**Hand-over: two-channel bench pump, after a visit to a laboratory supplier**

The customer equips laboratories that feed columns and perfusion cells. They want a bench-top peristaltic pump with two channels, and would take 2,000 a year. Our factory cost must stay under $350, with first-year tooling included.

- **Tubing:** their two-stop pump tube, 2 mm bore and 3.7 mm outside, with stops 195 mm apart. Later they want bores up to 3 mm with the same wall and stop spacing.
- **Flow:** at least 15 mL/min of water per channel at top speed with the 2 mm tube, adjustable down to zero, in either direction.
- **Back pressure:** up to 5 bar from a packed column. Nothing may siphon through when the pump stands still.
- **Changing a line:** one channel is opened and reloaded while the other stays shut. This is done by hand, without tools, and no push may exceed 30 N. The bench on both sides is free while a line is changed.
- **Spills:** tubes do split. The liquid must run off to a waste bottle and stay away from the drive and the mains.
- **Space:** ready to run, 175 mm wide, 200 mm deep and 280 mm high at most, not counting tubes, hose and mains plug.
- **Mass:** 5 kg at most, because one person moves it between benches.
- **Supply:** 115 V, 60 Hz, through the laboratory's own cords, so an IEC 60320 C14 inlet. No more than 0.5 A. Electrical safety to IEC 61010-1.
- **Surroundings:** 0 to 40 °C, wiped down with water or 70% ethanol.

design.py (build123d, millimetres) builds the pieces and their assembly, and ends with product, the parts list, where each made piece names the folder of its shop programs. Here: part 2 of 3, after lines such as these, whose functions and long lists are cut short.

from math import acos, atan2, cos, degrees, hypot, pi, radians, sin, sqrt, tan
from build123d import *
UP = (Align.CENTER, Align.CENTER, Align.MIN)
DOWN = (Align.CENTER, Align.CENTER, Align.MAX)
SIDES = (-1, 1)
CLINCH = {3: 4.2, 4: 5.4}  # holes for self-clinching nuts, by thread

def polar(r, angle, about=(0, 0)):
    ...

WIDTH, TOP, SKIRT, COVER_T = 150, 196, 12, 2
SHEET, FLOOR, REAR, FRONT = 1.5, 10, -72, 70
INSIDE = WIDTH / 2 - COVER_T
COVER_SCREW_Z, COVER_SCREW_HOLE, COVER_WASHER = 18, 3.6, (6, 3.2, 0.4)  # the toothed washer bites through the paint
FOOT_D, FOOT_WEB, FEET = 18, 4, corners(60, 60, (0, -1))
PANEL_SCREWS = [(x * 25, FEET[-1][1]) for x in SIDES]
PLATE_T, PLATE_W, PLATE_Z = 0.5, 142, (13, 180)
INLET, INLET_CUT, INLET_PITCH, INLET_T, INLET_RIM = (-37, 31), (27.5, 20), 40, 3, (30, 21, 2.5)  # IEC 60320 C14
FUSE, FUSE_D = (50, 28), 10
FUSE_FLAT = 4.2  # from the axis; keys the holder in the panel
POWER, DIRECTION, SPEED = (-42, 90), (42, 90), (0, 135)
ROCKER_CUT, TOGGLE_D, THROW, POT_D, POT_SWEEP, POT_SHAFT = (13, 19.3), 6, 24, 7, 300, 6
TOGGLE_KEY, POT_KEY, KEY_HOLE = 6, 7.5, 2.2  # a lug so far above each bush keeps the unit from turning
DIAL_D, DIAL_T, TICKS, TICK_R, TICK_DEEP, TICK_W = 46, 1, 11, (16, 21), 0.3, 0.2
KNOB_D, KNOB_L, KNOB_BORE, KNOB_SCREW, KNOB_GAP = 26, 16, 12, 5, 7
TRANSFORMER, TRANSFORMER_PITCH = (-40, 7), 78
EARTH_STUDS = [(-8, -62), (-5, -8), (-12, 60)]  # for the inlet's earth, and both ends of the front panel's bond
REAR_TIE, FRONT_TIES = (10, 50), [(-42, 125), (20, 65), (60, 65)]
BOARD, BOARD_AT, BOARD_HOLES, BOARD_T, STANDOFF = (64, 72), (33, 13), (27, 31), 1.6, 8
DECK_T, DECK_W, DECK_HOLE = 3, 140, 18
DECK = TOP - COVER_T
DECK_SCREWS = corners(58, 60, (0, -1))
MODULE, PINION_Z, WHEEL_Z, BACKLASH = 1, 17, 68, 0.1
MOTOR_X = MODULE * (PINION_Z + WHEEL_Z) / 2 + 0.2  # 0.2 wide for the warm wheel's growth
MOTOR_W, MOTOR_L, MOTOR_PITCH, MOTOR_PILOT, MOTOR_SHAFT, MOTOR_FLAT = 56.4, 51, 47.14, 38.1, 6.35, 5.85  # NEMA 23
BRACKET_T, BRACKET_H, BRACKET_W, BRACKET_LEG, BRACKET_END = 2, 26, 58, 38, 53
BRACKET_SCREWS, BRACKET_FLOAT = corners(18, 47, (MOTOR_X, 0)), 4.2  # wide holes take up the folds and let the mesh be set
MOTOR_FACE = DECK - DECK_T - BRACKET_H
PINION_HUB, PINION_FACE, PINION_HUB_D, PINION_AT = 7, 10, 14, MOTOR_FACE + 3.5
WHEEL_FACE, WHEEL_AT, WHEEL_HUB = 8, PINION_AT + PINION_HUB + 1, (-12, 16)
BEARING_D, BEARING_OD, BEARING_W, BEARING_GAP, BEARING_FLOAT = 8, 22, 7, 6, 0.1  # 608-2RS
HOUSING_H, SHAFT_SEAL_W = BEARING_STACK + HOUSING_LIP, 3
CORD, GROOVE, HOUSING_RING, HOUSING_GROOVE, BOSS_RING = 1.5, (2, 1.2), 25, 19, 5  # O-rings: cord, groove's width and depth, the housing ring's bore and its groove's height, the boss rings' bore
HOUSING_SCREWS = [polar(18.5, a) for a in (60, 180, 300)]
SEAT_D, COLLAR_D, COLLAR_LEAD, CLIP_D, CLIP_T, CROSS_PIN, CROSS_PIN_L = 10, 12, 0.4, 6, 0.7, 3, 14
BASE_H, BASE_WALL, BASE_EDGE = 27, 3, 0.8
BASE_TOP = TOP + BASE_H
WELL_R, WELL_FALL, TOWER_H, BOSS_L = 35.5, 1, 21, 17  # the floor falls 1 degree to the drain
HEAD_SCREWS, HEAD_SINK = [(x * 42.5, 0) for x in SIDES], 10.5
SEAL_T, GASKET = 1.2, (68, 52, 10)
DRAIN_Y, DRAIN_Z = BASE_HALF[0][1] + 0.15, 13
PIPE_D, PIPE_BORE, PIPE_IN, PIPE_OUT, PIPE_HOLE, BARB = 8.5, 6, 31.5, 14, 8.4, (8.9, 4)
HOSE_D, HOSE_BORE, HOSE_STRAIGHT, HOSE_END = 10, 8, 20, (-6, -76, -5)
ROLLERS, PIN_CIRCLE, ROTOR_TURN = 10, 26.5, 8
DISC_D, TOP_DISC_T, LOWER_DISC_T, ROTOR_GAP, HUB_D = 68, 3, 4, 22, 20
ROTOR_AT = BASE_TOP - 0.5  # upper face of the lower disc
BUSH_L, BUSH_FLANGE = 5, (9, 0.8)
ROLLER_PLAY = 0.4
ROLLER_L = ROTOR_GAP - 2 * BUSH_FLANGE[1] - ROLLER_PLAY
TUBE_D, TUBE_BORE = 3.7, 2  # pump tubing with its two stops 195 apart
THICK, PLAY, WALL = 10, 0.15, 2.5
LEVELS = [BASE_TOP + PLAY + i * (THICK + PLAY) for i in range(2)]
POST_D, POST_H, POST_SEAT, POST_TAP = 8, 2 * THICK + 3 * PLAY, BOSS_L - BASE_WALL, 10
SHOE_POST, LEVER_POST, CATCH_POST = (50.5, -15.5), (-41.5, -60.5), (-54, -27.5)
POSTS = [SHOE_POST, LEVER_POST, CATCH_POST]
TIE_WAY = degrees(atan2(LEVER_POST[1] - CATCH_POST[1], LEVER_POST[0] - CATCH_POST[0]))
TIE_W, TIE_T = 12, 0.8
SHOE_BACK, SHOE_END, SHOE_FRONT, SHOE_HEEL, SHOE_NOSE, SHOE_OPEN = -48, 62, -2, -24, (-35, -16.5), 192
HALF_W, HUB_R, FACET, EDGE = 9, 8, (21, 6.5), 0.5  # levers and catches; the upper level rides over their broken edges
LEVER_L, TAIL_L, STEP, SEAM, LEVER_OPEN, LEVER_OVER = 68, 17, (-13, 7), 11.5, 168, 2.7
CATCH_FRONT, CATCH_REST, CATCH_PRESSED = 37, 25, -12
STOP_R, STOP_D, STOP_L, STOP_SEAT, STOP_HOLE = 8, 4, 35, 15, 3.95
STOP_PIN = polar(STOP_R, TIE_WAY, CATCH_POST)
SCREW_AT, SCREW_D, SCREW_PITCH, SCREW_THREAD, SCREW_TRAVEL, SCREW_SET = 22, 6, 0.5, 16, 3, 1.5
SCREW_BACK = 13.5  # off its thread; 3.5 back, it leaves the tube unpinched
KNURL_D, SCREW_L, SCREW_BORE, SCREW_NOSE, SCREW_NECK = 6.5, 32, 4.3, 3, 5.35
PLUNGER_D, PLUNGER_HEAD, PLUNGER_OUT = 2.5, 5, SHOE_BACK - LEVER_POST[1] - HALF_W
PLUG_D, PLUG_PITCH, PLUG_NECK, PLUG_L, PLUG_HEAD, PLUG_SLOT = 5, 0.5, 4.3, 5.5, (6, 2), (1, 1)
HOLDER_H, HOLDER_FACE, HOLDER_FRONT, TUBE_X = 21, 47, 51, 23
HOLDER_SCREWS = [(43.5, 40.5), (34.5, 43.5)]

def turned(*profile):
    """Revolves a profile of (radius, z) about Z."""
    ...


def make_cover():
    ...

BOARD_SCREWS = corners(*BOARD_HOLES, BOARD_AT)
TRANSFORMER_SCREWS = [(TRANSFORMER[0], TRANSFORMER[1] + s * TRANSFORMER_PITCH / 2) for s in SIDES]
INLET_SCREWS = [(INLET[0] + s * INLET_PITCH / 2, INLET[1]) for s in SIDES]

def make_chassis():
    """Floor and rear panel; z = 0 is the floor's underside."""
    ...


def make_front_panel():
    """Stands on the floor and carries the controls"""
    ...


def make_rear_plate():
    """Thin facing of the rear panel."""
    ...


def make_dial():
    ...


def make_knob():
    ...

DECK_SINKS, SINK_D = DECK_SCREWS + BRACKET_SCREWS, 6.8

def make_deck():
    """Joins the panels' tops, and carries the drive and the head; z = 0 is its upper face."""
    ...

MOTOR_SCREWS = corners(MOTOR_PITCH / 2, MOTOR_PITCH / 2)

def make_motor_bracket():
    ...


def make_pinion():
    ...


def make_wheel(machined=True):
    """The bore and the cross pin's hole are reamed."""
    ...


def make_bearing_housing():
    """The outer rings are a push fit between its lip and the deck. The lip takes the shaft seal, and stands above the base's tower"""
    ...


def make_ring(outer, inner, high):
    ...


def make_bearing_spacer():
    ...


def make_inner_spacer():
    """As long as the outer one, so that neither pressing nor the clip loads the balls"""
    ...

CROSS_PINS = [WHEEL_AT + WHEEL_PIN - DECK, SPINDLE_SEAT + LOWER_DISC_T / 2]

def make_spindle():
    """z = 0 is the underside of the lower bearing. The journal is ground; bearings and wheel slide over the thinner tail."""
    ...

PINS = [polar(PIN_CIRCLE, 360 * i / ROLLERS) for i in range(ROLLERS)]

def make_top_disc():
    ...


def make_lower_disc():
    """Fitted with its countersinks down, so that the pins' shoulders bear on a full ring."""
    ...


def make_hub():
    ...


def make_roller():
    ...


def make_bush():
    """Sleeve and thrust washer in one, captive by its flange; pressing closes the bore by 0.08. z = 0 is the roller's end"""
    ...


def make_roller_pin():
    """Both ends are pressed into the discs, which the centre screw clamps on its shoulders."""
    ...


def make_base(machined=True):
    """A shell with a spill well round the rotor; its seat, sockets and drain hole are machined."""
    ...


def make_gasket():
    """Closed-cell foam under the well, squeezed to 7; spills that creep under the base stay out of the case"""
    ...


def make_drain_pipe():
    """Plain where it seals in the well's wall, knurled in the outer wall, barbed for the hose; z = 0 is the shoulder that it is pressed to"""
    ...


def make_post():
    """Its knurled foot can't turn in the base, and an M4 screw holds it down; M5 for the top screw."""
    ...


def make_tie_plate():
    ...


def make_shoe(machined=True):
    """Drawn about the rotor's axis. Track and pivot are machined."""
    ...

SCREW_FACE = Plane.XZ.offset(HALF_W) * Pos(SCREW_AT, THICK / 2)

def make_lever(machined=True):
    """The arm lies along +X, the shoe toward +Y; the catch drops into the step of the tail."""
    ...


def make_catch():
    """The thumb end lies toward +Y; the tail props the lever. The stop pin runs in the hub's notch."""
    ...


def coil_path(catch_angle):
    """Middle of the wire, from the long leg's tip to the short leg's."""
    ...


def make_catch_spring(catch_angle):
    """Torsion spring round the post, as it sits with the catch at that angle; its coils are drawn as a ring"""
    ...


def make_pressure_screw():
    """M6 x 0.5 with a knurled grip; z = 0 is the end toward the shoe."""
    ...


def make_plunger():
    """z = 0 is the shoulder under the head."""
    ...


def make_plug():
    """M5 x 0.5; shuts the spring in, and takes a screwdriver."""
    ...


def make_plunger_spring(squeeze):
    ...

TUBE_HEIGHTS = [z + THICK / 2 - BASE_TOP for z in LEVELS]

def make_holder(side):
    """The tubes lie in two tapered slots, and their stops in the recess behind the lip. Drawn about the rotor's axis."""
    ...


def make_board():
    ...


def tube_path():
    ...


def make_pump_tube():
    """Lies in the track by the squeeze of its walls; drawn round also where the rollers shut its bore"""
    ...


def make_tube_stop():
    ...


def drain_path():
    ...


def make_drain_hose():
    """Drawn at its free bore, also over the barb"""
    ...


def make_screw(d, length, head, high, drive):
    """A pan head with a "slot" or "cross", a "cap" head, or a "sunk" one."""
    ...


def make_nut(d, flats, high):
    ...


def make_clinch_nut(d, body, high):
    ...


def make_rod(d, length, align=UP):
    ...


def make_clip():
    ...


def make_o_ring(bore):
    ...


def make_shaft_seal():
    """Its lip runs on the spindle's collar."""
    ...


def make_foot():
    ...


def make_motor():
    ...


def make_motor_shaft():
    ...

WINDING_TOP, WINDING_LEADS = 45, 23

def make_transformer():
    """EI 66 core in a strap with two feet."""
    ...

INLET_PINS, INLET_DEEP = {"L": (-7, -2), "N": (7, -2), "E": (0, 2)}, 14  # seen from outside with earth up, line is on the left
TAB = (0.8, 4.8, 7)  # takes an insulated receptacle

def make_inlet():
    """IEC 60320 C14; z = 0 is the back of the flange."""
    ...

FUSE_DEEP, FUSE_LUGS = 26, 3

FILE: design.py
def make_fuse_holder():
    """Comes from inside; a flat keys it, a ring nut holds it, and the fluted cap draws the 5 x 20 fuse."""
    with BuildPart() as holder:
        turned((0, -FUSE_DEEP), (5, -FUSE_DEEP), (5, -4), (7, -4), (7, -PLATE_T - SHEET), (FUSE_D / 2, -PLATE_T - SHEET), (FUSE_D / 2, 4), (3.7, 4), (3.5, 12), (0, 12))
        with Locations((FUSE_FLAT + 1, 0, -PLATE_T - SHEET)):
            Box(2, FUSE_D, 12, align=UP, mode=Mode.SUBTRACT)
        with Locations((0, 0, 12)):
            with PolarLocations(3.7, 12):
                Hole(0.45, 6)
        with Locations(*[(s * FUSE_LUGS, 0, -FUSE_DEEP) for s in SIDES]):
            Box(*TAB, align=DOWN)
    return holder.part


ROCKER_BODY, ROCKER_R, ROCKER_W, ROCKER_TOP, ROCKER_TABS = (12.7, 19, 11), 8, 10, 4, 3.5
ROCKER_SKIRT, ROCKER_STEM, ROCKER_PIN = 2, (4.6, 5.5), (2, ROCKER_W + 1.4)
BLADE, BLADE_EARS, BLADE_AT, BLADE_TILT = (4, 11, 0.5), (6.45, 5), 9, 6  # it tips on a ridge so far behind the rocker's pivot
BLADE_FLOOR, CONTACT_AT, CONTACT_D = BLADE_AT + 1, 4.5, 1.4
CLICK_D, CLICK_WIRE, CLICK_COILS, CLICK_FREE, CLICK_L, CLICK_SEAT = 2.6, 0.4, 8, 7, 5.5, 3  # the rocker's spring
CLICK_NOSE = (BLADE_AT * cos(radians(BLADE_TILT)) - BLADE[2] - CLICK_D / 2) / cos(radians(THROW / 2 + BLADE_TILT))


def make_power_switch():
    """All of plastic outside; snaps into the panel, whose outer face is z = 0. The terminals are drawn as one with it"""
    wide, high, deep = ROCKER_BODY
    drop = CONTACT_AT * tan(radians(BLADE_TILT)) + CONTACT_D / 2 / cos(radians(BLADE_TILT))
    with BuildPart() as switch:
        Box(*ROCKER_BODY, align=DOWN)
        Box(wide + 2.3, high + 2, 2, align=UP)
        with BuildSketch(Plane.YZ):  # barbs
            Polygon((-high / 2 - 0.6, -SHEET - 0.1), (-high / 2, -6), (high / 2, -6), (high / 2 + 0.6, -SHEET - 0.1), align=None)
        extrude(amount=3, both=True)
        for d, length in ((2 * ROCKER_R, ROCKER_W), ROCKER_PIN):
            Cylinder(d / 2 + 0.05, length + 0.1, rotation=(0, 90, 0), mode=Mode.SUBTRACT)
        Box(BLADE[0] + 0.2, BLADE[1] + 0.2, BLADE_FLOOR, align=DOWN, mode=Mode.SUBTRACT)
        with BuildSketch(Plane.YZ):  # the common terminal's ridge, between the fixed contact and the blade's rest
            Polygon((-1, -BLADE_FLOOR), (1, -BLADE_FLOOR), (0, -BLADE_AT), align=None)
            with Locations(*[(s * CONTACT_AT, -BLADE_AT - drop) for s in SIDES]):
                Circle(CONTACT_D / 2)
        extrude(amount=BLADE[0] / 2, both=True)
        with Locations(*[Location((0, s * ROCKER_TABS, -deep), 90) for s in SIDES]):
            Box(*TAB, align=DOWN)
    return switch.part


def make_power_rocker():
    with BuildPart() as rocker:
        Cylinder(ROCKER_R, ROCKER_W, rotation=(0, 90, 0))
        split(bisect_by=Plane.XY.offset(ROCKER_TOP), keep=Keep.BOTTOM)
        split(bisect_by=Plane.XY.offset(-ROCKER_SKIRT))
        Cylinder(ROCKER_PIN[0] / 2, ROCKER_PIN[1], rotation=(0, 90, 0))
        Cylinder(ROCKER_STEM[0] / 2, ROCKER_STEM[1], align=DOWN)
        with Locations((0, 0, CLICK_SEAT)):  # takes spring and plunger
            Cylinder(CLICK_D / 2 + 0.05, CLICK_SEAT + ROCKER_STEM[1], align=DOWN, mode=Mode.SUBTRACT)
    return rocker.part


def make_rocker_plunger():
    """Drawn about the rocker's pivot; its round nose slides along the contact blade"""
    with BuildPart() as plunger:
        with Locations((0, 0, -CLICK_NOSE)):
            Sphere(CLICK_D / 2)
            Cylinder(CLICK_D / 2, CLICK_NOSE + CLICK_SEAT - CLICK_L, align=UP)
    return plunger.part


def make_contact_blade():
    """Tips as the plunger passes the ridge; the rocker's stem drives it by an ear should the contact stick"""
    (wide, _, thick), (apart, high) = BLADE, BLADE_EARS
    with BuildPart() as blade:
        Box(*BLADE, align=UP)
        with GridLocations(0, apart, 1, 2):
            Box(wide / 2, thick, high, align=UP)
    return blade.part


TOGGLE_DEEP, TOGGLE_LUGS, TOGGLE_PIVOT = 10, 4.7, 3


def make_toggle():
    """z = 0 is the panel's outer face."""
    with BuildPart() as switch:
        with Locations((0, 0, -SHEET)):
            Box(8, 14, TOGGLE_DEEP, align=DOWN)
            Cylinder(TOGGLE_D / 2, 9, align=UP)
        with Locations((0, TOGGLE_KEY, -SHEET)):
            Cylinder(KEY_HOLE / 2 - 0.15, SHEET, align=UP)
        with Locations(*[(0, i * TOGGLE_LUGS, -SHEET - TOGGLE_DEEP) for i in (-1, 0, 1)]):
            Box(2, 0.8, 4, align=DOWN)
        with Locations((0, 0, TOGGLE_PIVOT)):
            Sphere(2.3, mode=Mode.SUBTRACT)
            Cylinder(2.3, 9, align=UP, mode=Mode.SUBTRACT)
    return switch.part


def make_toggle_lever():
    with BuildPart() as lever:
        Sphere(2.27)
        Cone(1.2, 1.6, 16, align=UP)
    return lever.part


POT_DEEP, POT_LUGS = 9, 5


def make_potentiometer():
    """z = 0 is the panel's outer face."""
    with BuildPart() as pot:
        with Locations((0, 0, -SHEET)):
            Cylinder(8.5, POT_DEEP, align=DOWN)
            Cylinder(POT_D / 2, 7, align=UP)
        with Locations((0, POT_KEY, -SHEET)):
            Cylinder(KEY_HOLE / 2 - 0.15, SHEET + DIAL_T, align=UP)
        with Locations((0, -10, -SHEET - 1)):
            Box(15, 6, 1.5, align=DOWN)
        with Locations(*[(i * POT_LUGS, -11.5, -SHEET - 2.5) for i in (-1, 0, 1)]):
            Box(2, 0.5, 5, align=DOWN)
        with Locations((0, 0, 7 - SHEET)):
            Hole(POT_SHAFT / 2 + 0.03, 12)
    return pot.part


def make_tie_mount():
    """Self-adhesive; the tie passes under its bridge."""
    with BuildPart() as mount:
        Box(19, 19, 1.5, align=UP)
        Box(7, 7, 4.5, align=UP)
        with Locations((0, 0, 1.5)):
            Box(7, 4, 1.5, align=UP, mode=Mode.SUBTRACT)
    return mount.part


# ---- Places


def at(place, z, turn=0):
    return Location((*place, z), turn)


def hung(place, z):
    return Location((*place, z), (180, 0, 0))


def on_rear(place, out=0):
    return Plane((place[0], REAR - out, place[1]), (1, 0, 0), (0, -1, 0)).location


def on_front(place, out=0):
    return Plane((place[0], FRONT + out, place[1]), (-1, 0, 0), (0, 1, 0)).location


def on_side(side, x):
    return Plane((side * x, 0, COVER_SCREW_Z), (0, 1, 0), (side, 0, 0)).location


if __name__ == "__main__":
    FLIP = Rot(180, 0, 0)
    INNER, POST_TOP, PANEL_TOP = FLOOR + SHEET, BASE_TOP + POST_H, DECK - DECK_T
    BOARD_Z = FLOOR + STANDOFF
    rotor = at((0, 0), ROTOR_AT, ROTOR_TURN)
    spindle = at((0, 0), DECK, ROTOR_TURN)
    motor = at((MOTOR_X, 0), MOTOR_FACE)
    pinion = at((MOTOR_X, 0), PINION_AT, -ROTOR_TURN * WHEEL_Z / PINION_Z)
    levers = [at(LEVER_POST, LEVELS[0]), at(LEVER_POST, LEVELS[1], -LEVER_OPEN)]
    catches = [at(CATCH_POST, LEVELS[0]), at(CATCH_POST, LEVELS[1], CATCH_REST)]
    screws = [lever * SCREW_FACE * Pos(0, 0, -2 * HALF_W - turned_in) for lever, turned_in in zip(levers, (SCREW_SET, 0))]
    plungers = [screw * Pos(0, 0, SCREW_NOSE + pushed) for screw, pushed in zip(screws, (SCREW_SET, 0))]
    knob = on_front(SPEED, KNOB_GAP)
    rocker, toggle = on_front(POWER) * Rot(THROW / 2, 0, 0), on_front(DIRECTION, TOGGLE_PIVOT) * Rot(THROW / 2, 0, 0)
    blade = on_front(POWER, -BLADE_AT) * Rot(-BLADE_TILT, 0, 0)
    drain = Pos(0, DRAIN_Y, TOP + DRAIN_Z)
    roller_z = BUSH_FLANGE[1] + ROLLER_PLAY / 2
    studs = [at(p, z) for p, z in zip(EARTH_STUDS, (FLOOR, FLOOR, INNER))]
    tie_mounts = [on_rear(REAR_TIE, -SHEET) * FLIP * Rot(0, 0, 90), *[on_front(p, -SHEET) * FLIP for p in FRONT_TIES]]

    shoe, lever, catch, roller, bush, pin = make_shoe(), make_lever(), make_catch(), make_roller(), make_bush(), make_roller_pin()
    post, pressure_screw, plunger, plug = make_post(), make_pressure_screw(), make_plunger(), make_plug()
    tube, stop, foot = make_pump_tube(), make_tube_stop(), make_foot()
    m3_nut, m4_nut, nut = make_clinch_nut(3, 6.3, 1.5), make_clinch_nut(4, 7.9, 2), make_nut(4, 7, 3.2)
    m3_screw, m4_screw = make_screw(3, 8, 5.6, 2.4, "cross"), make_screw(4, 10, 8, 3.1, "cross")
    sunk_screw, post_screw = make_screw(3, 8, 6.7, 1.86, "sunk"), make_screw(5, 10, 10, 3, "slot")
    inner_ring, outer_ring = make_ring(12.5, BEARING_D, BEARING_W), make_ring(BEARING_OD, 13.1, BEARING_W)
    toothed_washer, bearing_levels = make_ring(8, 4.3, 0.5), (0, BEARING_W + BEARING_GAP)

    assembly = Compound(children=[
        at((0, 0), FLOOR) * make_chassis(),  # Chassis-1
        at((0, 0), FLOOR) * make_front_panel(),  # Front panel-1
        at((0, 0), DECK) * make_cover(),  # Cover-1
        on_rear((0, 0)) * make_rear_plate(),  # Rear plate-1
        *[at(p, 0) * foot for p in FEET],  # Foot
        *[hung(p, FLOOR - FOOT_WEB) * m4_screw for p in FEET],  # Foot screw
        *[at(p, INNER) * m4_nut for p in FEET[:2]],  # Floor nut
        *[at(p, INNER + SHEET) * m4_nut for p in FEET[2:] + PANEL_SCREWS],  # Panel nut
        *[hung(p, FLOOR) * m4_screw for p in PANEL_SCREWS],  # Panel screw
        *[on_side(s, INSIDE - SHEET) * FLIP * m3_nut for s in SIDES],  # Cover nut
        *[on_side(s, WIDTH / 2) * make_ring(*COVER_WASHER) for s in SIDES],  # Cover washer
        *[on_side(s, WIDTH / 2 + COVER_WASHER[2]) * Rot(0, 0, 40) * make_screw(3, 8, 6, 1.8, "slot") for s in SIDES],  # Cover screw
        on_rear(INLET, PLATE_T) * make_inlet(),  # Mains inlet-1
        *[on_rear(p, -SHEET) * FLIP * m3_nut for p in INLET_SCREWS],  # Inlet nut
        *[on_rear(p, PLATE_T + INLET_T) * sunk_screw for p in INLET_SCREWS],  # Inlet screw
        on_rear(FUSE, PLATE_T) * make_fuse_holder(),  # Fuse holder-1
        on_rear(FUSE, PLATE_T) * make_ring(14, FUSE_D, 2.5),  # Fuse holder nut-1
        *[stud * make_rod(4, 12) for stud in studs],  # Earth stud
        *[stud * Pos(0, 0, SHEET + z) * toothed_washer for stud in studs for z in (0, 4.5)],  # Earth washer
        *[stud * Pos(0, 0, SHEET + z) * nut for stud in studs for z in (0.5, 5)],  # Earth nut
        at(TRANSFORMER, INNER) * make_transformer(),  # Transformer-1
        *[hung(p, FLOOR) * m4_nut for p in TRANSFORMER_SCREWS],  # Transformer nut
        *[at(p, INNER + 1) * toothed_washer for p in TRANSFORMER_SCREWS],  # Transformer washer
        *[at(p, INNER + 1.5) * make_screw(4, 6, 8, 3.1, "cross") for p in TRANSFORMER_SCREWS],  # Transformer screw
        *[at(p, FLOOR) * make_ring(CLINCH[3], 3, STANDOFF) for p in BOARD_SCREWS],  # Standoff
        at(BOARD_AT, BOARD_Z) * make_board(),  # Control board-1
        *[at(p, BOARD_Z + BOARD_T) * m3_screw for p in BOARD_SCREWS],  # Board screw
        *[place * make_tie_mount() for place in tie_mounts],  # Tie mount
        on_front(POWER) * make_power_switch(),  # Power switch-1
        rocker * make_power_rocker(),  # Power rocker-1
        rocker * Pos(0, 0, CLICK_SEAT - CLICK_L) * make_ring(CLICK_D, CLICK_D - 2 * CLICK_WIRE, CLICK_L),  # Rocker spring-1
        rocker * make_rocker_plunger(),  # Rocker plunger-1
        blade * make_contact_blade(),  # Contact blade-1
        on_front(DIRECTION) * make_toggle(),  # Switch-1
        toggle * make_toggle_lever(),  # Switch lever-1
        on_front(DIRECTION) * make_nut(TOGGLE_D, 8, 2),  # Switch nut-1
        on_front(SPEED) * make_potentiometer(),  # Potentiometer-1
        on_front(SPEED, -6) * make_rod(POT_SHAFT, 24),  # Potentiometer shaft-1
        on_front(SPEED) * make_dial(),  # Dial-1
        on_front(SPEED, DIAL_T) * make_nut(POT_D, 10, 2),  # Potentiometer nut-1
        knob * make_knob(),  # Knob-1
        knob * Pos(0, -POT_SHAFT / 2 - 8, KNOB_SCREW) * Rot(90, 0, 0) * make_rod(3, 8, DOWN),  # Knob screw-1
        at((0, 0), DECK) * make_deck(),  # Deck-1
        *[hung(p, PANEL_TOP - SHEET) * m3_nut for p in DECK_SCREWS],  # Deck nut
        *[hung(p, PANEL_TOP - BRACKET_T) * make_ring(7, 3.2, 0.5) for p in BRACKET_SCREWS],  # Bracket washer
        *[hung(p, PANEL_TOP - BRACKET_T - 0.5) * make_nut(3, 5.5, 4) for p in BRACKET_SCREWS],  # Bracket nut
        *[at(p, DECK - 0.05) * make_screw(3, 12, 6.7, 1.86, "sunk") for p in DECK_SINKS],  # Deck screw
        *[hung(p, PANEL_TOP) * m4_nut for p in HEAD_SCREWS],  # Head nut
        motor * make_motor_bracket(),  # Motor bracket-1
        motor * make_motor(),  # Motor-1
        pinion * Pos(0, 0, MOTOR_FACE - PINION_AT) * make_motor_shaft(),  # Motor shaft-1
        *[motor * at(p, BRACKET_T) * nut for p in MOTOR_SCREWS],  # Motor nut
        *[motor * hung(p, -5) * toothed_washer for p in MOTOR_SCREWS],  # Motor washer
        *[motor * hung(p, -5.5) * make_screw(4, 12, 7, 4, "cap") for p in MOTOR_SCREWS],  # Motor screw
        pinion * make_pinion(),  # Pinion-1
        pinion * Pos(MOTOR_FLAT - MOTOR_SHAFT / 2 + 4, 0, PINION_HUB / 2) * Rot(0, 90, 0) * make_rod(3, 4, DOWN),  # Pinion screw-1
        at((0, 0), WHEEL_AT, ROTOR_TURN) * make_wheel(),  # Wheel-1
        at((0, 0), DECK) * make_bearing_housing(),  # Bearing housing-1
        *[hung(p, PANEL_TOP) * m3_screw for p in HOUSING_SCREWS],  # Housing screw
        at((0, 0), DECK + HOUSING_GROOVE) * make_o_ring(HOUSING_RING),  # Housing O-ring-1
        at((0, 0), DECK + HOUSING_H - SHAFT_SEAL_W) * make_shaft_seal(),  # Shaft seal-1
        *[at((0, 0), DECK + z) * outer_ring for z in bearing_levels],  # Bearing outer ring
        *[at((0, 0), DECK + z) * inner_ring for z in bearing_levels],  # Bearing inner ring
        at((0, 0), DECK + BEARING_W) * make_bearing_spacer(),  # Bearing spacer-1
        at((0, 0), DECK + BEARING_W) * make_inner_spacer(),  # Inner spacer-1
        spindle * make_spindle(),  # Spindle-1
        spindle * Pos(0, 0, -CLIP_T) * make_clip(),  # Spindle clip-1
        *[spindle * Pos(-CROSS_PIN_L / 2, 0, z) * Rot(0, 90, 0) * make_rod(CROSS_PIN, CROSS_PIN_L) for z in CROSS_PINS],  # Cross pin
        rotor * FLIP * make_lower_disc(),  # Lower disc-1
        rotor * make_hub(),  # Hub-1
        *[rotor * at(p, 0) * pin for p in PINS],  # Roller pin
        *[rotor * at(p, roller_z) * roller for p in PINS],  # Roller
        *[rotor * place * bush for p in PINS for place in (at(p, roller_z), hung(p, roller_z + ROLLER_L))],  # Bush
        rotor * Pos(0, 0, ROTOR_GAP) * make_top_disc(),  # Top disc-1
        rotor * Pos(0, 0, ROTOR_GAP + TOP_DISC_T) * make_screw(6, 12, 14.5, 2.8, "slot"),  # Centre screw-1
        at((0, 0), TOP) * make_gasket(),  # Gasket-1
        *[at(p, TOP + GROOVE[1] / 2) * make_o_ring(BOSS_RING) for p in HEAD_SCREWS],  # Boss O-ring
        at((0, 0), TOP) * make_base(),  # Base-1
        *[at(p, BASE_TOP - HEAD_SINK) * make_ring(9, 4.3, SEAL_T) for p in HEAD_SCREWS],  # Sealing washer
        *[at(p, BASE_TOP - HEAD_SINK + SEAL_T) * make_screw(4, 25, 7, 4, "cap") for p in HEAD_SCREWS],  # Head screw
        drain * Rot(90, 0, 0) * make_drain_pipe(),  # Drain pipe-1
        drain * make_drain_hose(),  # Drain hose-1
        at((0, 0), BASE_TOP) * make_holder(-1),  # Left holder-1
        at((0, 0), BASE_TOP) * make_holder(1),  # Right holder-1
        *[hung((s * x, y), BASE_TOP - BASE_WALL) * make_screw(2.9, 13, 5.5, 2.4, "cross") for s in SIDES for x, y in HOLDER_SCREWS],  # Holder screw
        *[at(p, BASE_TOP) * post for p in POSTS],  # Post
        *[hung(p, BASE_TOP - BOSS_L) * make_screw(4, 10, 7, 4, "cap") for p in POSTS],  # Socket screw
        at(STOP_PIN, BASE_TOP - STOP_SEAT) * make_rod(STOP_D, STOP_L),  # Stop pin-1
        *[at((0, 0), BASE_TOP + z) * tube for z in TUBE_HEIGHTS],  # Pump tube
        *[at((-TUBE_X, HOLDER_FACE), BASE_TOP + z) * stop for z in TUBE_HEIGHTS],  # Violet stop
        *[at((TUBE_X, HOLDER_FACE), BASE_TOP + z) * stop for z in TUBE_HEIGHTS],  # White stop
        at((0, 0), LEVELS[0]) * shoe,  # White shoe-1
        at((0, 0), LEVELS[1]) * shoe,  # Black shoe-1
        levers[0] * lever,  # White lever-1
        levers[1] * lever,  # Black lever-1
        catches[0] * catch,  # White catch-1
        catches[1] * catch,  # Black catch-1
        at(CATCH_POST, LEVELS[0]) * make_catch_spring(0),  # Lower catch spring-1
        at(CATCH_POST, LEVELS[1]) * make_catch_spring(CATCH_REST),  # Upper catch spring-1
        *[place * pressure_screw for place in screws],  # Pressure screw
        *[place * Pos(0, 0, SCREW_L) * plug for place in screws],  # Plug
        *[place * plunger for place in plungers],  # Plunger
        plungers[0] * Pos(0, 0, PLUNGER_HEAD) * make_plunger_spring(SCREW_SET),  # Lower plunger spring-1
        plungers[1] * Pos(0, 0, PLUNGER_HEAD) * make_plunger_spring(0),  # Upper plunger spring-1
        at(CATCH_POST, POST_TOP, TIE_WAY) * make_tie_plate(),  # Tie plate-1
        *[at(p, POST_TOP + TIE_T) * make_ring(12, 5.3, 1) for p in POSTS[1:]],  # Washer
        at(SHOE_POST, POST_TOP) * make_ring(15, 5.3, 1.2),  # Shoe washer-1
        *[at(p, POST_TOP + z, turn) * post_screw for p, z, turn in zip(POSTS, (1.2, TIE_T + 1, TIE_T + 1), (10, -12, -12))],  # Post screw
    ])

    def made(folder, material, finish, **more):
        return {"folder": folder, "material": material, "finish": finish, **more}

    def bought(name, finish, material, **more):
        return {"bought": name, "finish": finish, "material": material, **more}

    def thread(male, d, pitch, z0, z1):
        return {"male": male, "d": d, "pitch": pitch, "from": [0, 0, z0], "to": [0, 0, z1]}

    def copies(name, count, first=1):
        return [f"{name}-{i}" for i in range(first, first + count)]

    def point(place, z=0):
        return list((place * Pos(0, 0, z)).position)

    def way(place):
        return list(place.z_axis.direction)

    def put(names, side, travel=30):
        return {"put": [names] if isinstance(names, str) else names, "from": side, "travel": travel}

    def earth_nuts(*numbers):
        return [put(f"Earth {name}-{i}", Z) for i in numbers for name in ("washer", "nut")]

    def group(name, first, *steps):
        return {"group": name, "steps": [{"put": [first]}, *steps]}

    X, Y, Z, MINUS_X, MINUS_Y, MINUS_Z = [1, 0, 0], [0, 1, 0], [0, 0, 1], [-1, 0, 0], [0, -1, 0], [0, 0, -1]
    ACETAL, STAINLESS, ALLOY, WIRE_STEEL = "acetal (POM)", "stainless steel 303", "aluminium 6061-T6", "stainless spring steel 301"
    BLACK, ANODISED, WHITE, GREY, BRIGHT = "#1c1c1e plastic", "black anodised", "#f1efe4 plastic", "#868b80 paint", "stainless steel"
    MOTOR, TOGGLE = "stepper motor NEMA 23, 1.8 deg, 1 A, 5 ohm, 0.55 N m, 10 W", "toggle switch SPDT 250 V 3 A, M6 bush"
    POT, TUBING = "potentiometer 10k linear, 16 mm, M7 bush", "two-stop pump tube, medical-grade TPE 65 Shore A, 2 x 3.7"
    FUSE_HOLDER = "panel fuse holder 250 V with 4.8 tabs and fuse 5 x 20 T0.5 A"
    ROCKER = ("snap-in rocker switch SPST 250 V 6 A, 4.8 tabs, operating force 3 N, 18 N mm "
              f"(spring: wire {CLICK_WIRE}, free length {CLICK_FREE}, {CLICK_COILS} active coils, 3 N/mm)")
    CHANNELS = [("lower", "White", 1), ("upper", "Black", 2)]
    across = [*polar(1, ROTOR_TURN), 0]

    def terminals(copy, by, place, out, **pins):
        """Wire ends on a unit; its pins are given about the unit's place."""
        pins = {name: point(place * Pos(p)) for name, p in pins.items()}
        return {"on": copy, "by": by, "at": [sum(v) / len(pins) for v in zip(*pins.values())], "out": out, "pins": pins}

    def leads(copy, place, out, row):
        return {"on": copy, "by": "lead", "at": place, "out": out, "row": row, "pitch": 3}

    def ring(i, out):
        return {"on": f"Earth stud-{i}", "by": "ring M4", "at": point(studs[i - 1], SHEET + 3.7), "out": out, "row": Z}

    def tie(i, along):
        return {"tie": f"Tie mount-{i}", "at": point(tie_mounts[i - 1], 7), "along": along}

    inlet, fuse_holder = on_rear(INLET, PLATE_T), on_rear(FUSE, PLATE_T)
    tabs = {name: (*p, -INLET_DEEP - 1) for name, p in INLET_PINS.items()}

    def act(name, joint, grip, place, by, *curve):
        return {"act": name, "joint": joint, "from": curve[0][0], "to": curve[-1][0], "grip": grip, "at": point(place), "hold": "Cover-1",
                "by": by, "curve": curve, "source": "worked"}

    lever_end, shoe_ribs = levers[0] * Pos(LEVER_L - 8, -HALF_W, 2), at((SHOE_END - 6, SHOE_BACK), LEVELS[0] + THICK / 2)
    turned_in = 360 * SCREW_SET / SCREW_PITCH
    LIVE, NEUTRAL = "AWG20 brown", "AWG20 blue"

    product = {
        "name": "Two-channel peristaltic pump",
        "yearly": 2000,
        "pieces": {
            "Cover": made("cover", "aluminium 5052-H32", "#5f372c paint"),
            "Chassis": made("chassis", "steel DC01", GREY),
            "Front panel": made("front_panel", "steel DC01", GREY),
            "Rear plate": made("rear_plate", "aluminium 5052-H32", "#7e8379 paint"),
            "Dial": made("dial", "aluminium 5052-H32", "aluminium"),
            "Knob": made("knob", ALLOY, ANODISED),
            "Deck": made("deck", "aluminium 5052-H32", "aluminium"),
            "Motor bracket": made("motor_bracket", "steel DC01", "zinc steel"),
            "Pinion": made("pinion", "brass C360", "brass"),
            "Wheel": made("wheel", ACETAL, WHITE),

            "Bearing housing": made("bearing_housing", ALLOY, "aluminium"),
            "Bearing spacer": made("bearing_spacer", ALLOY, "aluminium"),
            "Inner spacer": made("inner_spacer", ALLOY, "aluminium"),
            "Spindle": made("spindle", STAINLESS, BRIGHT),
            "Lower disc": made("lower_disc", ALLOY, ANODISED),
            "Top disc": made("top_disc", ALLOY, ANODISED),
            "Hub": made("hub", ALLOY, ANODISED),
            "Roller": made("roller", STAINLESS, BRIGHT),
            "Roller pin": made("roller_pin", "brass C360", "brass"),
            "Bush": made("bush", ACETAL, WHITE),
            "Base": made("base", ACETAL, BLACK),
            "Gasket": made("gasket", "foam", "black rubber"),
            "Drain pipe": made("drain_pipe", "stainless steel 316", BRIGHT),
            "Left holder": made("left_holder", ACETAL, BLACK),
            "Right holder": made("right_holder", ACETAL, BLACK),
            "Post": made("post", STAINLESS, BRIGHT),
            "Tie plate": made("tie_plate", "stainless steel 304", BRIGHT),
            **{f"{colour} {part}": made(part, ACETAL, finish) for part in ("shoe", "lever", "catch") for colour, finish in (("White", WHITE), ("Black", "#2a2d33 plastic"))},
            # Both channels take the same two springs; each has its own name for its fitted shape
            **{f"{level} {part} spring": made(f"{level.lower()}_{part}_spring", WIRE_STEEL, BRIGHT) for part in ("catch", "plunger") for level in ("Lower", "Upper")},
            "Pressure screw": made("pressure_screw", STAINLESS, BRIGHT),
            "Plunger": made("plunger", STAINLESS, BRIGHT),
            "Plug": made("plug", STAINLESS, BRIGHT),
            "Control board": made("control_board", "FR4", "green"),  # the controller's firmware is left out
            "Pump tube": bought(TUBING, "#e9e8dc plastic", "TPE", tube=TUBE_D),
            "Violet stop": bought(TUBING, "#4a3d78 plastic", "PVC"),
            "White stop": bought(TUBING, WHITE, "PVC"),
            "Drain hose": bought("hose EPDM 8 x 10", "black rubber", "rubber EPDM", tube=HOSE_D),
            "Foot": bought("screw-on rubber foot 18 x 10", "black rubber", "rubber"),
            "Motor": bought(MOTOR, "black paint", "steel", grams=600),
            "Motor shaft": bought(MOTOR, "steel", "steel"),
            "Transformer": bought("safety transformer EI 66, 115 V to 18 V, 50 VA, with thermal fuse and leads", "grey paint", "steel", grams=950),
            "Mains inlet": bought("mains inlet IEC 60320 C14, 250 V 10 A", BLACK, "PA6-GF30 V0", grams=12),
            "Fuse holder": bought(FUSE_HOLDER, BLACK, "bakelite", grams=6, threads=[thread(True, FUSE_D, 0.75, 4, -2)]),
            "Fuse holder nut": bought("ring nut M10x0.75", "brass", "brass", threads=[thread(False, FUSE_D, 0.75, 2.5, 0)]),
            "Power switch": bought(ROCKER, BLACK, "PA6 V0", grams=4),
            "Power rocker": bought(ROCKER, BLACK, "PA6 V0"),
            "Rocker plunger": bought(ROCKER, WHITE, "PA6 V0"),
            "Contact blade": bought(ROCKER, "silver", "brass"),
            "Rocker spring": bought(ROCKER, "steel", "spring steel"),
            "Switch": bought(TOGGLE, "chrome", "brass", grams=4, threads=[thread(True, TOGGLE_D, 0.75, 7.5, -SHEET)]),
            "Switch lever": bought(TOGGLE, "chrome", "brass"),
            "Switch nut": bought("panel nut M6x0.75", "chrome", "brass", threads=[thread(False, TOGGLE_D, 0.75, 2, 0)]),
            "Potentiometer": bought(POT, "zinc steel", "steel", grams=7, threads=[thread(True, POT_D, 0.75, 5.5, -SHEET)]),
            "Potentiometer shaft": bought(POT, "aluminium", "aluminium"),
            "Potentiometer nut": bought("panel nut M7x0.75", "zinc steel", "steel", threads=[thread(False, POT_D, 0.75, 2, 0)]),
            "Tie mount": bought("self-adhesive cable tie mount 19 x 19", WHITE, "PA6"),
            "Cover screw": bought("slotted pan screw M3x8 A2", BRIGHT, BRIGHT, threads=[thread(True, 3, 0.5, 0, -8)]),
            "Post screw": bought("slotted round head screw M5x10 A2 with locking patch", BRIGHT, BRIGHT, threads=[thread(True, 5, 0.8, 0, -10)]),
            "Centre screw": bought("slotted mushroom head screw M6x12 A2 with locking patch", BRIGHT, BRIGHT, threads=[thread(True, 6, 1, 0, -12)]),
            **{f"{name} washer": bought("toothed lock washer DIN 6798 A 4.3", "zinc steel", "spring steel") for name in ("Earth", "Transformer", "Motor")},
            "Cover washer": bought("toothed lock washer DIN 6798 A 3.2 A2", BRIGHT, BRIGHT),
            "Sealing washer": bought("sealing washer 4.3 x 9 A2 with bonded EPDM face", BRIGHT, BRIGHT),
            "Shaft seal": bought("shaft seal 12 x 16 x 3 NBR", "black rubber", "rubber NBR"),
            "Housing O-ring": bought(f"ORING {HOUSING_RING}x{CORD}", "black rubber", "rubber EPDM"),
            "Boss O-ring": bought(f"ORING {BOSS_RING}x{CORD}", "black rubber", "rubber EPDM"),
            "Cross pin": bought("coiled spring pin ISO 8750 3x14 A2", BRIGHT, BRIGHT),
            "Stop pin": bought("hardened stainless dowel pin ISO 8734 4x35 C1", BRIGHT, "stainless steel 420"),
            "Washer": bought("washer 5.3 x 12 x 1 A2", BRIGHT, BRIGHT),
            "Shoe washer": bought("large washer 5.3 x 15 x 1.2 A2", BRIGHT, BRIGHT),
            "Inlet screw": {"bought": "ISO10642 M3x8", "finish": "blackened steel"},
            "Head screw": {"bought": "ISO4762 M4x25", "finish": BRIGHT, "material": BRIGHT},
            "Socket screw": bought("socket cap screw M4x10 A2 with locking patch", BRIGHT, BRIGHT, threads=[thread(True, 4, 0.7, 0, -10)]),
            "Pinion screw": bought("cup point set screw M3x4 with locking patch", "blackened steel", "steel", threads=[thread(True, 3, 0.5, 0, -4)]),
            **{name: {"bought": standard} for standard, names in {
                "CLINCH M3": ("Cover nut", "Inlet nut", "Deck nut"),
                "CLINCH M4": ("Floor nut", "Panel nut", "Transformer nut", "Head nut"),
                "ISO7045 M4x10": ("Foot screw", "Panel screw"), "ISO7045 M4x6": ("Transformer screw",),
                "ISO7045 M3x8": ("Board screw", "Housing screw"), "ISO10642 M3x12": ("Deck screw",), "ISO4762 M4x12": ("Motor screw",),
                "ISO4026 M3x8": ("Knob screw",), "TAPPING 2.9x13": ("Holder screw",),
                "STUD M4x12": ("Earth stud",), "ISO4032 M4": ("Earth nut", "Motor nut"), "STANDOFF M3x8": ("Standoff",),
                "BEARING 608": ("Bearing outer ring", "Bearing inner ring"), "DIN6799 6": ("Spindle clip",),
                "ISO7089 M3": ("Bracket washer",), "ISO10511 M3": ("Bracket nut",)}.items() for name in names},
        },
        "bodies": {
            "frame": ["Chassis-1"],
            "motor shaft": ["Motor shaft-1", "Pinion-1", "Pinion screw-1"],
            "rotor": ["Spindle-1", "Spindle clip-1", "Inner spacer-1", "Wheel-1", "Lower disc-1", "Hub-1", "Top disc-1", "Centre screw-1",
                      *copies("Cross pin", 2), *copies("Bearing inner ring", 2), *copies("Roller pin", ROLLERS)],
            **{f"roller {i}": [f"Roller-{i}", *copies("Bush", 2, 2 * i - 1)] for i in range(1, ROLLERS + 1)},
            **{f"{level} {part}": [f"{colour} {part}-1"] for level, colour, i in CHANNELS for part in ("shoe", "lever", "catch")},
            **{f"{level} screw": [f"Pressure screw-{i}", f"Plug-{i}", f"{level.title()} plunger spring-1"] for level, colour, i in CHANNELS},
            **{f"{level} plunger": [f"Plunger-{i}"] for level, colour, i in CHANNELS},
            "power": ["Power rocker-1", "Rocker spring-1"], "rocker plunger": ["Rocker plunger-1"], "contact blade": ["Contact blade-1"],
            "direction": ["Switch lever-1"],
            "speed": ["Potentiometer shaft-1", "Knob-1", "Knob screw-1"],
        },
        "joins": [
            *[[nut, sheet, "press"] for sheet, nuts in {
                "Chassis-1": [*copies("Earth stud", 2), *copies("Floor nut", 2), *copies("Cover nut", 2), *copies("Inlet nut", 2), *copies("Transformer nut", 2),
                              *copies("Standoff", 4), *copies("Deck nut", 2)],
                "Front panel-1": ["Earth stud-3", *copies("Panel nut", 4), *copies("Deck nut", 2, 3)], "Deck-1": copies("Head nut", 2),
                "Bearing housing-1": ["Shaft seal-1"], "Wheel-1": ["Cross pin-1"],
                "Spindle-1": [*copies("Cross pin", 2), *copies("Bearing inner ring", 2)],
                "Base-1": ["Stop pin-1", "Drain pipe-1", *copies("Post", 3)], "Drain pipe-1": ["Drain hose-1"],
                "Lower disc-1": copies("Roller pin", ROLLERS), "Top disc-1": copies("Roller pin", ROLLERS),
                **{f"Roller-{i}": copies("Bush", 2, 2 * i - 1) for i in range(1, ROLLERS + 1)}}.items() for nut in nuts],
            ["Power switch-1", "Front panel-1", "snap"], ["Rear plate-1", "Chassis-1", "glue"], ["Gasket-1", "Cover-1", "glue"], ["Tie mount-1", "Chassis-1", "glue"],
            *[[mount, "Front panel-1", "glue"] for mount in copies("Tie mount", 3, 2)],
            *[[f"{colour} stop-{i}", f"Pump tube-{i}", "press"] for colour in ("Violet", "White") for i in (1, 2)],
        ],
        "joints": [
            {"name": "motor", "type": "hinge", "on": "frame", "moves": "motor shaft", "at": point(motor), "axis": Z},
            {"name": "rotor", "type": "hinge", "on": "frame", "moves": "rotor", "at": [0, 0, DECK + BEARING_W], "axis": Z},
            *[{"name": f"roller {i}", "type": "hinge", "on": "rotor", "moves": f"roller {i}", "at": point(rotor * at(p, ROTOR_GAP / 2)), "axis": Z}
              for i, p in enumerate(PINS, 1)],
            *[joint for (level, colour, i), z, rest, opened, turned_in in zip(CHANNELS, LEVELS, (0, CATCH_REST), (0, LEVER_OPEN), (SCREW_SET, 0)) for joint in (
                {"name": f"{level} catch", "type": "hinge", "on": "frame", "moves": f"{level} catch", "at": [*CATCH_POST, z + THICK / 2], "axis": Z,
                 "range": [CATCH_PRESSED - rest, CATCH_REST - rest]},
                {"name": f"{level} lever", "type": "hinge", "on": "frame", "moves": f"{level} lever", "at": [*LEVER_POST, z + THICK / 2], "axis": Z,
                 "range": [opened - LEVER_OPEN, opened + LEVER_OVER], "holds_by": [f"{colour} catch-1", f"{colour} lever-1"]},
                # The pinched tube stops the shoe at 0; with no tube it goes 2 degrees on, to the rollers
                {"name": f"{level} shoe", "type": "hinge", "on": "frame", "moves": f"{level} shoe", "at": [*SHOE_POST, z + THICK / 2], "axis": Z,
                 "range": [0, SHOE_OPEN], "after": {f"{level} lever": opened - LEVER_OPEN}},
                {"name": f"{level} screw", "type": "screw", "on": f"{level} lever", "moves": f"{level} screw", "at": point(screws[i - 1], 8),
                 "axis": way(screws[i - 1] * FLIP), "pitch": SCREW_PITCH, "comes_out": True, "after": {f"{level} lever": opened},
                 "range": [360 * (end - turned_in) / SCREW_PITCH for end in (-SCREW_BACK, SCREW_TRAVEL)]},
                {"name": f"{level} plunger", "type": "slide", "on": f"{level} screw", "moves": f"{level} plunger", "at": point(plungers[i - 1]),
                 "axis": way(screws[i - 1]), "range": [-turned_in, SCREW_TRAVEL - turned_in]})],
            *[{"name": name, "type": "hinge", "on": "frame", "moves": name, "at": point(place), "axis": X, "range": [0, THROW], "holds_by": pair}
              for name, place, pair in (("power", rocker, ["Power rocker-1", "Power switch-1"]), ("direction", toggle, ["Switch lever-1", "Switch-1"]))],
            {"name": "rocker plunger", "type": "slide", "on": "power", "moves": "rocker plunger", "at": point(rocker, -ROCKER_STEM[1]), "axis": way(rocker),
             "range": [-0.5, 0.5]},
            {"name": "contact blade", "type": "hinge", "on": "frame", "moves": "contact blade", "at": point(blade), "axis": MINUS_X, "range": [0, 2 * BLADE_TILT]},
            {"name": "speed", "type": "hinge", "on": "frame", "moves": "speed", "at": point(on_front(SPEED)), "axis": MINUS_Y,
             "range": [-POT_SWEEP / 2, POT_SWEEP / 2], "holds_by": ["Potentiometer shaft-1", "Potentiometer-1"]},
        ],
        "couples": [{"follows": "rotor", "drive": "motor", "ratio": -PINION_Z / WHEEL_Z, "between": ["Wheel-1", "Pinion-1"]}],
        "followers": [follower for level, colour, i in CHANNELS for follower in (
            {"joint": f"{level} catch", "between": [f"{colour} catch-1", f"{colour} lever-1"], "toward": 1},
            {"joint": f"{level} plunger", "between": [f"Plunger-{i}", f"{colour} shoe-1"], "toward": -1})] + [
            {"joint": "contact blade", "between": ["Contact blade-1", "Power rocker-1"], "pushed": True},
            {"joint": "rocker plunger", "between": ["Rocker plunger-1", "Contact blade-1"], "toward": -1}],
        "springs": [spring for (level, colour, i), z, rest, squeeze in zip(CHANNELS, LEVELS, (0, CATCH_REST), (SCREW_SET, 0)) for spring in (
            {"copy": f"{level.title()} catch spring-1", "from": ["frame", point(at(CATCH_POST, z) * Pos(coil_path(rest) @ 1))],
             "to": [f"{level} catch", point(at(CATCH_POST, z) * Pos(coil_path(rest) @ 0))]},
            {"copy": f"{level.title()} plunger spring-1", "from": [f"{level} screw", point(screws[i - 1], SCREW_L - PLUG_L)],
             "to": [f"{level} plunger", point(plungers[i - 1], PLUNGER_HEAD)]})] + [
            {"copy": "Rocker spring-1", "from": ["power", point(rocker, CLICK_SEAT)], "to": ["rocker plunger", point(rocker, CLICK_SEAT - CLICK_L)]}],
        "order": [
            {"put": ["Chassis-1"]},
            put(copies("Floor nut", 2), Z), put([*copies("Transformer nut", 2), *copies("Standoff", 4), *copies("Earth stud", 2), *copies("Deck nut", 2)], MINUS_Z),
            put("Cover nut-1", X, 8), put("Cover nut-2", MINUS_X, 8), put(copies("Inlet nut", 2), Y, 10), put("Tie mount-1", Y, 10),
            put("Rear plate-1", MINUS_Y), put("Mains inlet-1", MINUS_Y), put(copies("Inlet screw", 2), MINUS_Y),
            put("Fuse holder-1", Y), put("Fuse holder nut-1", MINUS_Y),
            *earth_nuts(1, 2, 3), put("Transformer-1", Z, 60), put(copies("Transformer washer", 2), Z), put(copies("Transformer screw", 2), Z),
            put("Control board-1", Z), put(copies("Board screw", 4), Z),
            group("front", "Front panel-1", put(copies("Panel nut", 4), Z, 10), put(["Earth stud-3", *copies("Deck nut", 2, 3)], MINUS_Z, 15),
                  *earth_nuts(5), put(copies("Tie mount", 3, 2), MINUS_Y),
                  put(["Power switch-1", "Power rocker-1", "Rocker spring-1", "Rocker plunger-1", "Contact blade-1"], Y),
                  {"put": ["Switch-1", "Switch lever-1"], "path": [[0, -8, 0], [0, -20, 4]]},
                  {"put": ["Switch nut-1"], "path": [[0, 8, 0], [0, 20, -4]]},
                  put(["Potentiometer-1", "Potentiometer shaft-1"], MINUS_Y), put("Dial-1", Y), put("Potentiometer nut-1", Y),
                  put("Knob-1", Y), put("Knob screw-1", MINUS_Z, 15)),
            put("@front", Y, 40), put(copies("Panel screw", 2), MINUS_Z), *earth_nuts(4, 6),
            put(copies("Foot", 4), MINUS_Z), put(copies("Foot screw", 4), MINUS_Z),
            # A sleeve from below backs the upper inner ring as the spindle goes in, and then presses the lower one on
            group("spindle", "Bearing housing-1", put("Shaft seal-1", Z), put("Housing O-ring-1", Z),
                  put(["Bearing outer ring-2", "Bearing inner ring-2"], MINUS_Z), put("Spindle-1", Z, 70),
                  put(["Inner spacer-1", "Bearing spacer-1"], MINUS_Z, 50), put(["Bearing outer ring-1", "Bearing inner ring-1"], MINUS_Z, 50),
                  put("Spindle clip-1", [-v for v in across], 15), put("Cross pin-2", across, 20)),
            group("motor", "Motor bracket-1", put(["Motor-1", "Motor shaft-1"], MINUS_Z), put(copies("Motor washer", 4), MINUS_Z, 60),
                  put(copies("Motor screw", 4), MINUS_Z, 60), put(copies("Motor nut", 4), Z, 10),
                  put("Pinion-1", Z), put("Pinion screw-1", way(pinion * Rot(0, 90, 0)), 8)),
            group("drive", "Deck-1", put(copies("Head nut", 2), MINUS_Z), put("@spindle", Z, 40), put(copies("Housing screw", 3), MINUS_Z),
                  put("Wheel-1", MINUS_Z, 40), put("Cross pin-1", across, 20), put("@motor", MINUS_Z, 40), put(copies("Deck screw", 4, 5), Z),
                  put(copies("Bracket washer", 4), MINUS_Z), put(copies("Bracket nut", 4), MINUS_Z)),
            put("@drive", Z, 100), put(copies("Deck screw", 4), Z),
            put("Cover-1", Z, 250), put("Cover washer-1", MINUS_X), put("Cover screw-1", MINUS_X), put("Cover washer-2", X), put("Cover screw-2", X),
            group("base", "Base-1", put("Drain pipe-1", MINUS_Y, 40), put(["Left holder-1", "Right holder-1"], Z), put(copies("Holder screw", 4), MINUS_Z),
                  put(copies("Post", 3), Z), put(copies("Socket screw", 3), MINUS_Z), put("Stop pin-1", Z), put(copies("Boss O-ring", 2), MINUS_Z)),
            put("Gasket-1", Z, 60), put("@base", Z, 60), put(copies("Sealing washer", 2), Z), put(copies("Head screw", 2), Z, 40),
            *[group(f"roller {i}", f"Roller-{i}", put(f"Bush-{2 * i - 1}", MINUS_Z, 10), put(f"Bush-{2 * i}", Z, 10)) for i in range(1, ROLLERS + 1)],
            group("rotor", "Lower disc-1", put(copies("Roller pin", ROLLERS), Z), put("Hub-1", Z),
                  *[put(f"@roller {i}", Z) for i in range(1, ROLLERS + 1)], put("Top disc-1", Z)),
            put("@rotor", Z, 40), put("Centre screw-1", Z),
            # A tube comes with its stops on, and is stretched round the rotor by hand
            *[step for i in (1, 2) for step in ({"put": [f"Pump tube-{i}"], "in_place": "wound"},
                                                {"put": [f"Violet stop-{i}", f"White stop-{i}"], "along": f"Pump tube-{i}"})],
            *[step for (level, colour, i), screw in zip(CHANNELS, screws) for step in (
                group(f"{level} screw", f"Pressure screw-{i}", put(f"Plunger-{i}", way(screw), 40),
                      put(f"{level.title()} plunger spring-1", way(screw), 35), put(f"Plug-{i}", way(screw), 10)),
                # The spring goes on in the catch's pocket; the stop pin's chamfer winds its short leg
                group(f"{level} catch", f"{colour} catch-1", put(f"{level.title()} catch spring-1", MINUS_Z, 10)),
                put(f"@{level} catch", Z), put(f"{colour} shoe-1", Z), put(f"{colour} lever-1", Z),
                put(f"@{level} screw", way(screw), 30))],
            put("Tie plate-1", Z), put([*copies("Washer", 2), "Shoe washer-1"], Z), put(copies("Post screw", 3), Z), put("Drain hose-1", MINUS_Y),
        ],
        "harnesses": [
            {"name": "Earth lead", "after": "Earth nut-1",
             "ends": {"inlet": terminals("Mains inlet-1", "spade 4.8", inlet, Y, E=tabs["E"]),
                      "stud": ring(1, Y)},
             "runs": [["inlet", 52, "stud"]],
             "wires": [["PE", "inlet.E", "stud.1", "AWG18 green-yellow"]]},
            {"name": "Panel bond", "after": "Panel screw-1", "ends": {"floor": ring(2, Y), "panel": ring(3, MINUS_Y)},
             "runs": [["floor", 54, "panel"]], "wires": [["PE", "floor.1", "panel.1", "AWG18 green-yellow"]]},
            {"name": "Mains", "after": "Foot screw-1",
             "ends": {"inlet": terminals("Mains inlet-1", "spade 4.8", inlet, Y, L=tabs["L"], N=tabs["N"]),
                      "fuse": terminals("Fuse holder-1", "spade 4.8", fuse_holder, Y, A=(-FUSE_LUGS, 0, -FUSE_DEEP - 1), B=(FUSE_LUGS, 0, -FUSE_DEEP - 1)),
                      "switch": terminals("Power switch-1", "spade 4.8", on_front(POWER), MINUS_Y,
                                          C=(0, ROCKER_TABS, -ROCKER_BODY[2] - 1), A=(0, -ROCKER_TABS, -ROCKER_BODY[2] - 1)),
                      "primary": leads("Transformer-1", [TRANSFORMER[0] - WINDING_LEADS, TRANSFORMER[1], INNER + WINDING_TOP], Z, Y)},
             "holds": {"rear": tie(1, X), "front": tie(2, Z), "fork": {"at": [-37, -40, 65], "along": Z}, "top": {"at": [-55, 8, 100], "along": Y}},
             # A sleeve over each pair holds a wire that comes off beside its tab
             "runs": [["inlet", 42, "fork"], {"via": ["fork", 60, "rear", 72, "fuse"], "cover": "sleeve"}, ["fork", 70, "top"], ["top", 48, "primary"],
                      {"via": ["top", 75, "front", 54, "switch"], "cover": "sleeve"}],
             "wires": [["L", "inlet.L", "fuse.A", LIVE, 0.3], ["L fused", "fuse.B", "switch.C", LIVE, 0.3],
                       ["L switched", "switch.A", "primary.1", LIVE, 0.3], ["N", "inlet.N", "primary.2", NEUTRAL, 0.3]]},
            {"name": "Secondary", "after": "Board screw-1",
             "ends": {"secondary": leads("Transformer-1", [TRANSFORMER[0] + WINDING_LEADS, TRANSFORMER[1], INNER + WINDING_TOP], Z, Y), "board": {"board": "Control board-1", "ref": "J1"}},
             "runs": [["secondary", 65, "board"]],
             "wires": [[f"AC{i}", f"secondary.{i}", f"board.{i}", "AWG22 yellow", 1.3] for i in (1, 2)]},
            {"name": "Controls", "after": "Foot screw-1",
             "ends": {"board": {"board": "Control board-1", "ref": "J3"},
                      "direction": terminals("Switch-1", "solder", on_front(DIRECTION), MINUS_Y,
                                             C=(0, 0, -SHEET - TOGGLE_DEEP - 4), A=(0, -TOGGLE_LUGS, -SHEET - TOGGLE_DEEP - 4)),
                      "speed": terminals("Potentiometer-1", "solder", on_front(SPEED), MINUS_Y,
                                         **{name: (i * POT_LUGS, -11.5, -SHEET - 7.5) for i, name in enumerate("AWE", -1)})},
             "holds": {"tie": tie(3, Z), "fork": {"at": [20, 50, 90], "along": Z}},
             "runs": [["board", 50, "tie", 30, "fork"], ["fork", 50, "speed"], ["fork", 30, "direction"]],
             "wires": [["GND", "board.1", "speed.A", "AWG26 black", 0.01], ["SPEED", "board.2", "speed.W", "AWG26 white", 0.01],
                       ["+5V", "board.3", "speed.E", "AWG26 red", 0.01], ["DIR", "board.4", "direction.C", "AWG26 orange", 0.01],
                       ["GND", "board.5", "direction.A", "AWG26 black", 0.01]]},
            {"name": "Motor lead", "after": "Deck screw-1",
             "ends": {"motor": leads("Motor-1", [MOTOR_X, MOTOR_W / 2, MOTOR_FACE - MOTOR_L + 6], Y, X), "board": {"board": "Control board-1", "ref": "J2"}},
             "holds": {"tie": tie(4, Z)},
             "runs": [["motor", 85, "tie", 70, "board"]],
             "wires": [[net, f"motor.{i}", f"board.{i}", f"AWG22 {colour}", 1]
                       for i, (net, colour) in enumerate((("MB1", "red"), ("MB2", "blue"), ("MA1", "black"), ("MA2", "green")), 1)]},
        ],
        "spec": {
            # 45 W is the rated input, of which it usually draws half; 5 bar takes the pressure screw fully in
            "size": [None, None, 250], "mates": [["Mains inlet-1", "C14"]], "grams": 4000, "volts": 115, "watts": 45, "rpm": 48, "bar": 5, "range_c": [0, 40],
            "wetted": copies("Pump tube", 2), "meets": ["water", "ethanol"],
            "work": [{"drive": "motor", "by": "motor", "out": "rotor", "travel": 360 * PINION_Z / WHEEL_Z, "newtons": 1100, "rated": 350},  # at top speed
                     {"drive": "lower screw", "by": "finger", "out": "lower plunger", "travel": SCREW_TRAVEL, "newtons": 60}],
            "loads": [{"joint": "rotor", "newton_metres": 1.1}, *[{"joint": f"upper {part}", "newtons": 50} for part in ("lever", "catch", "shoe")]],
            "flows": [*[{"of": "water", "bar": 5, "bore": TUBE_BORE, **{end: point(at((0, 0), BASE_TOP + z) * Pos(tube_path() @ u)) for end, u in (("in", 0.005), ("out", 0.995))}}
                        for z in TUBE_HEIGHTS],
                      {"of": "water", "bar": 0, "bore": PIPE_BORE, "in": [0, 3 - WELL_R, TOP + DRAIN_Z],
                       "out": point(drain * Pos(drain_path() @ 0.98))}],
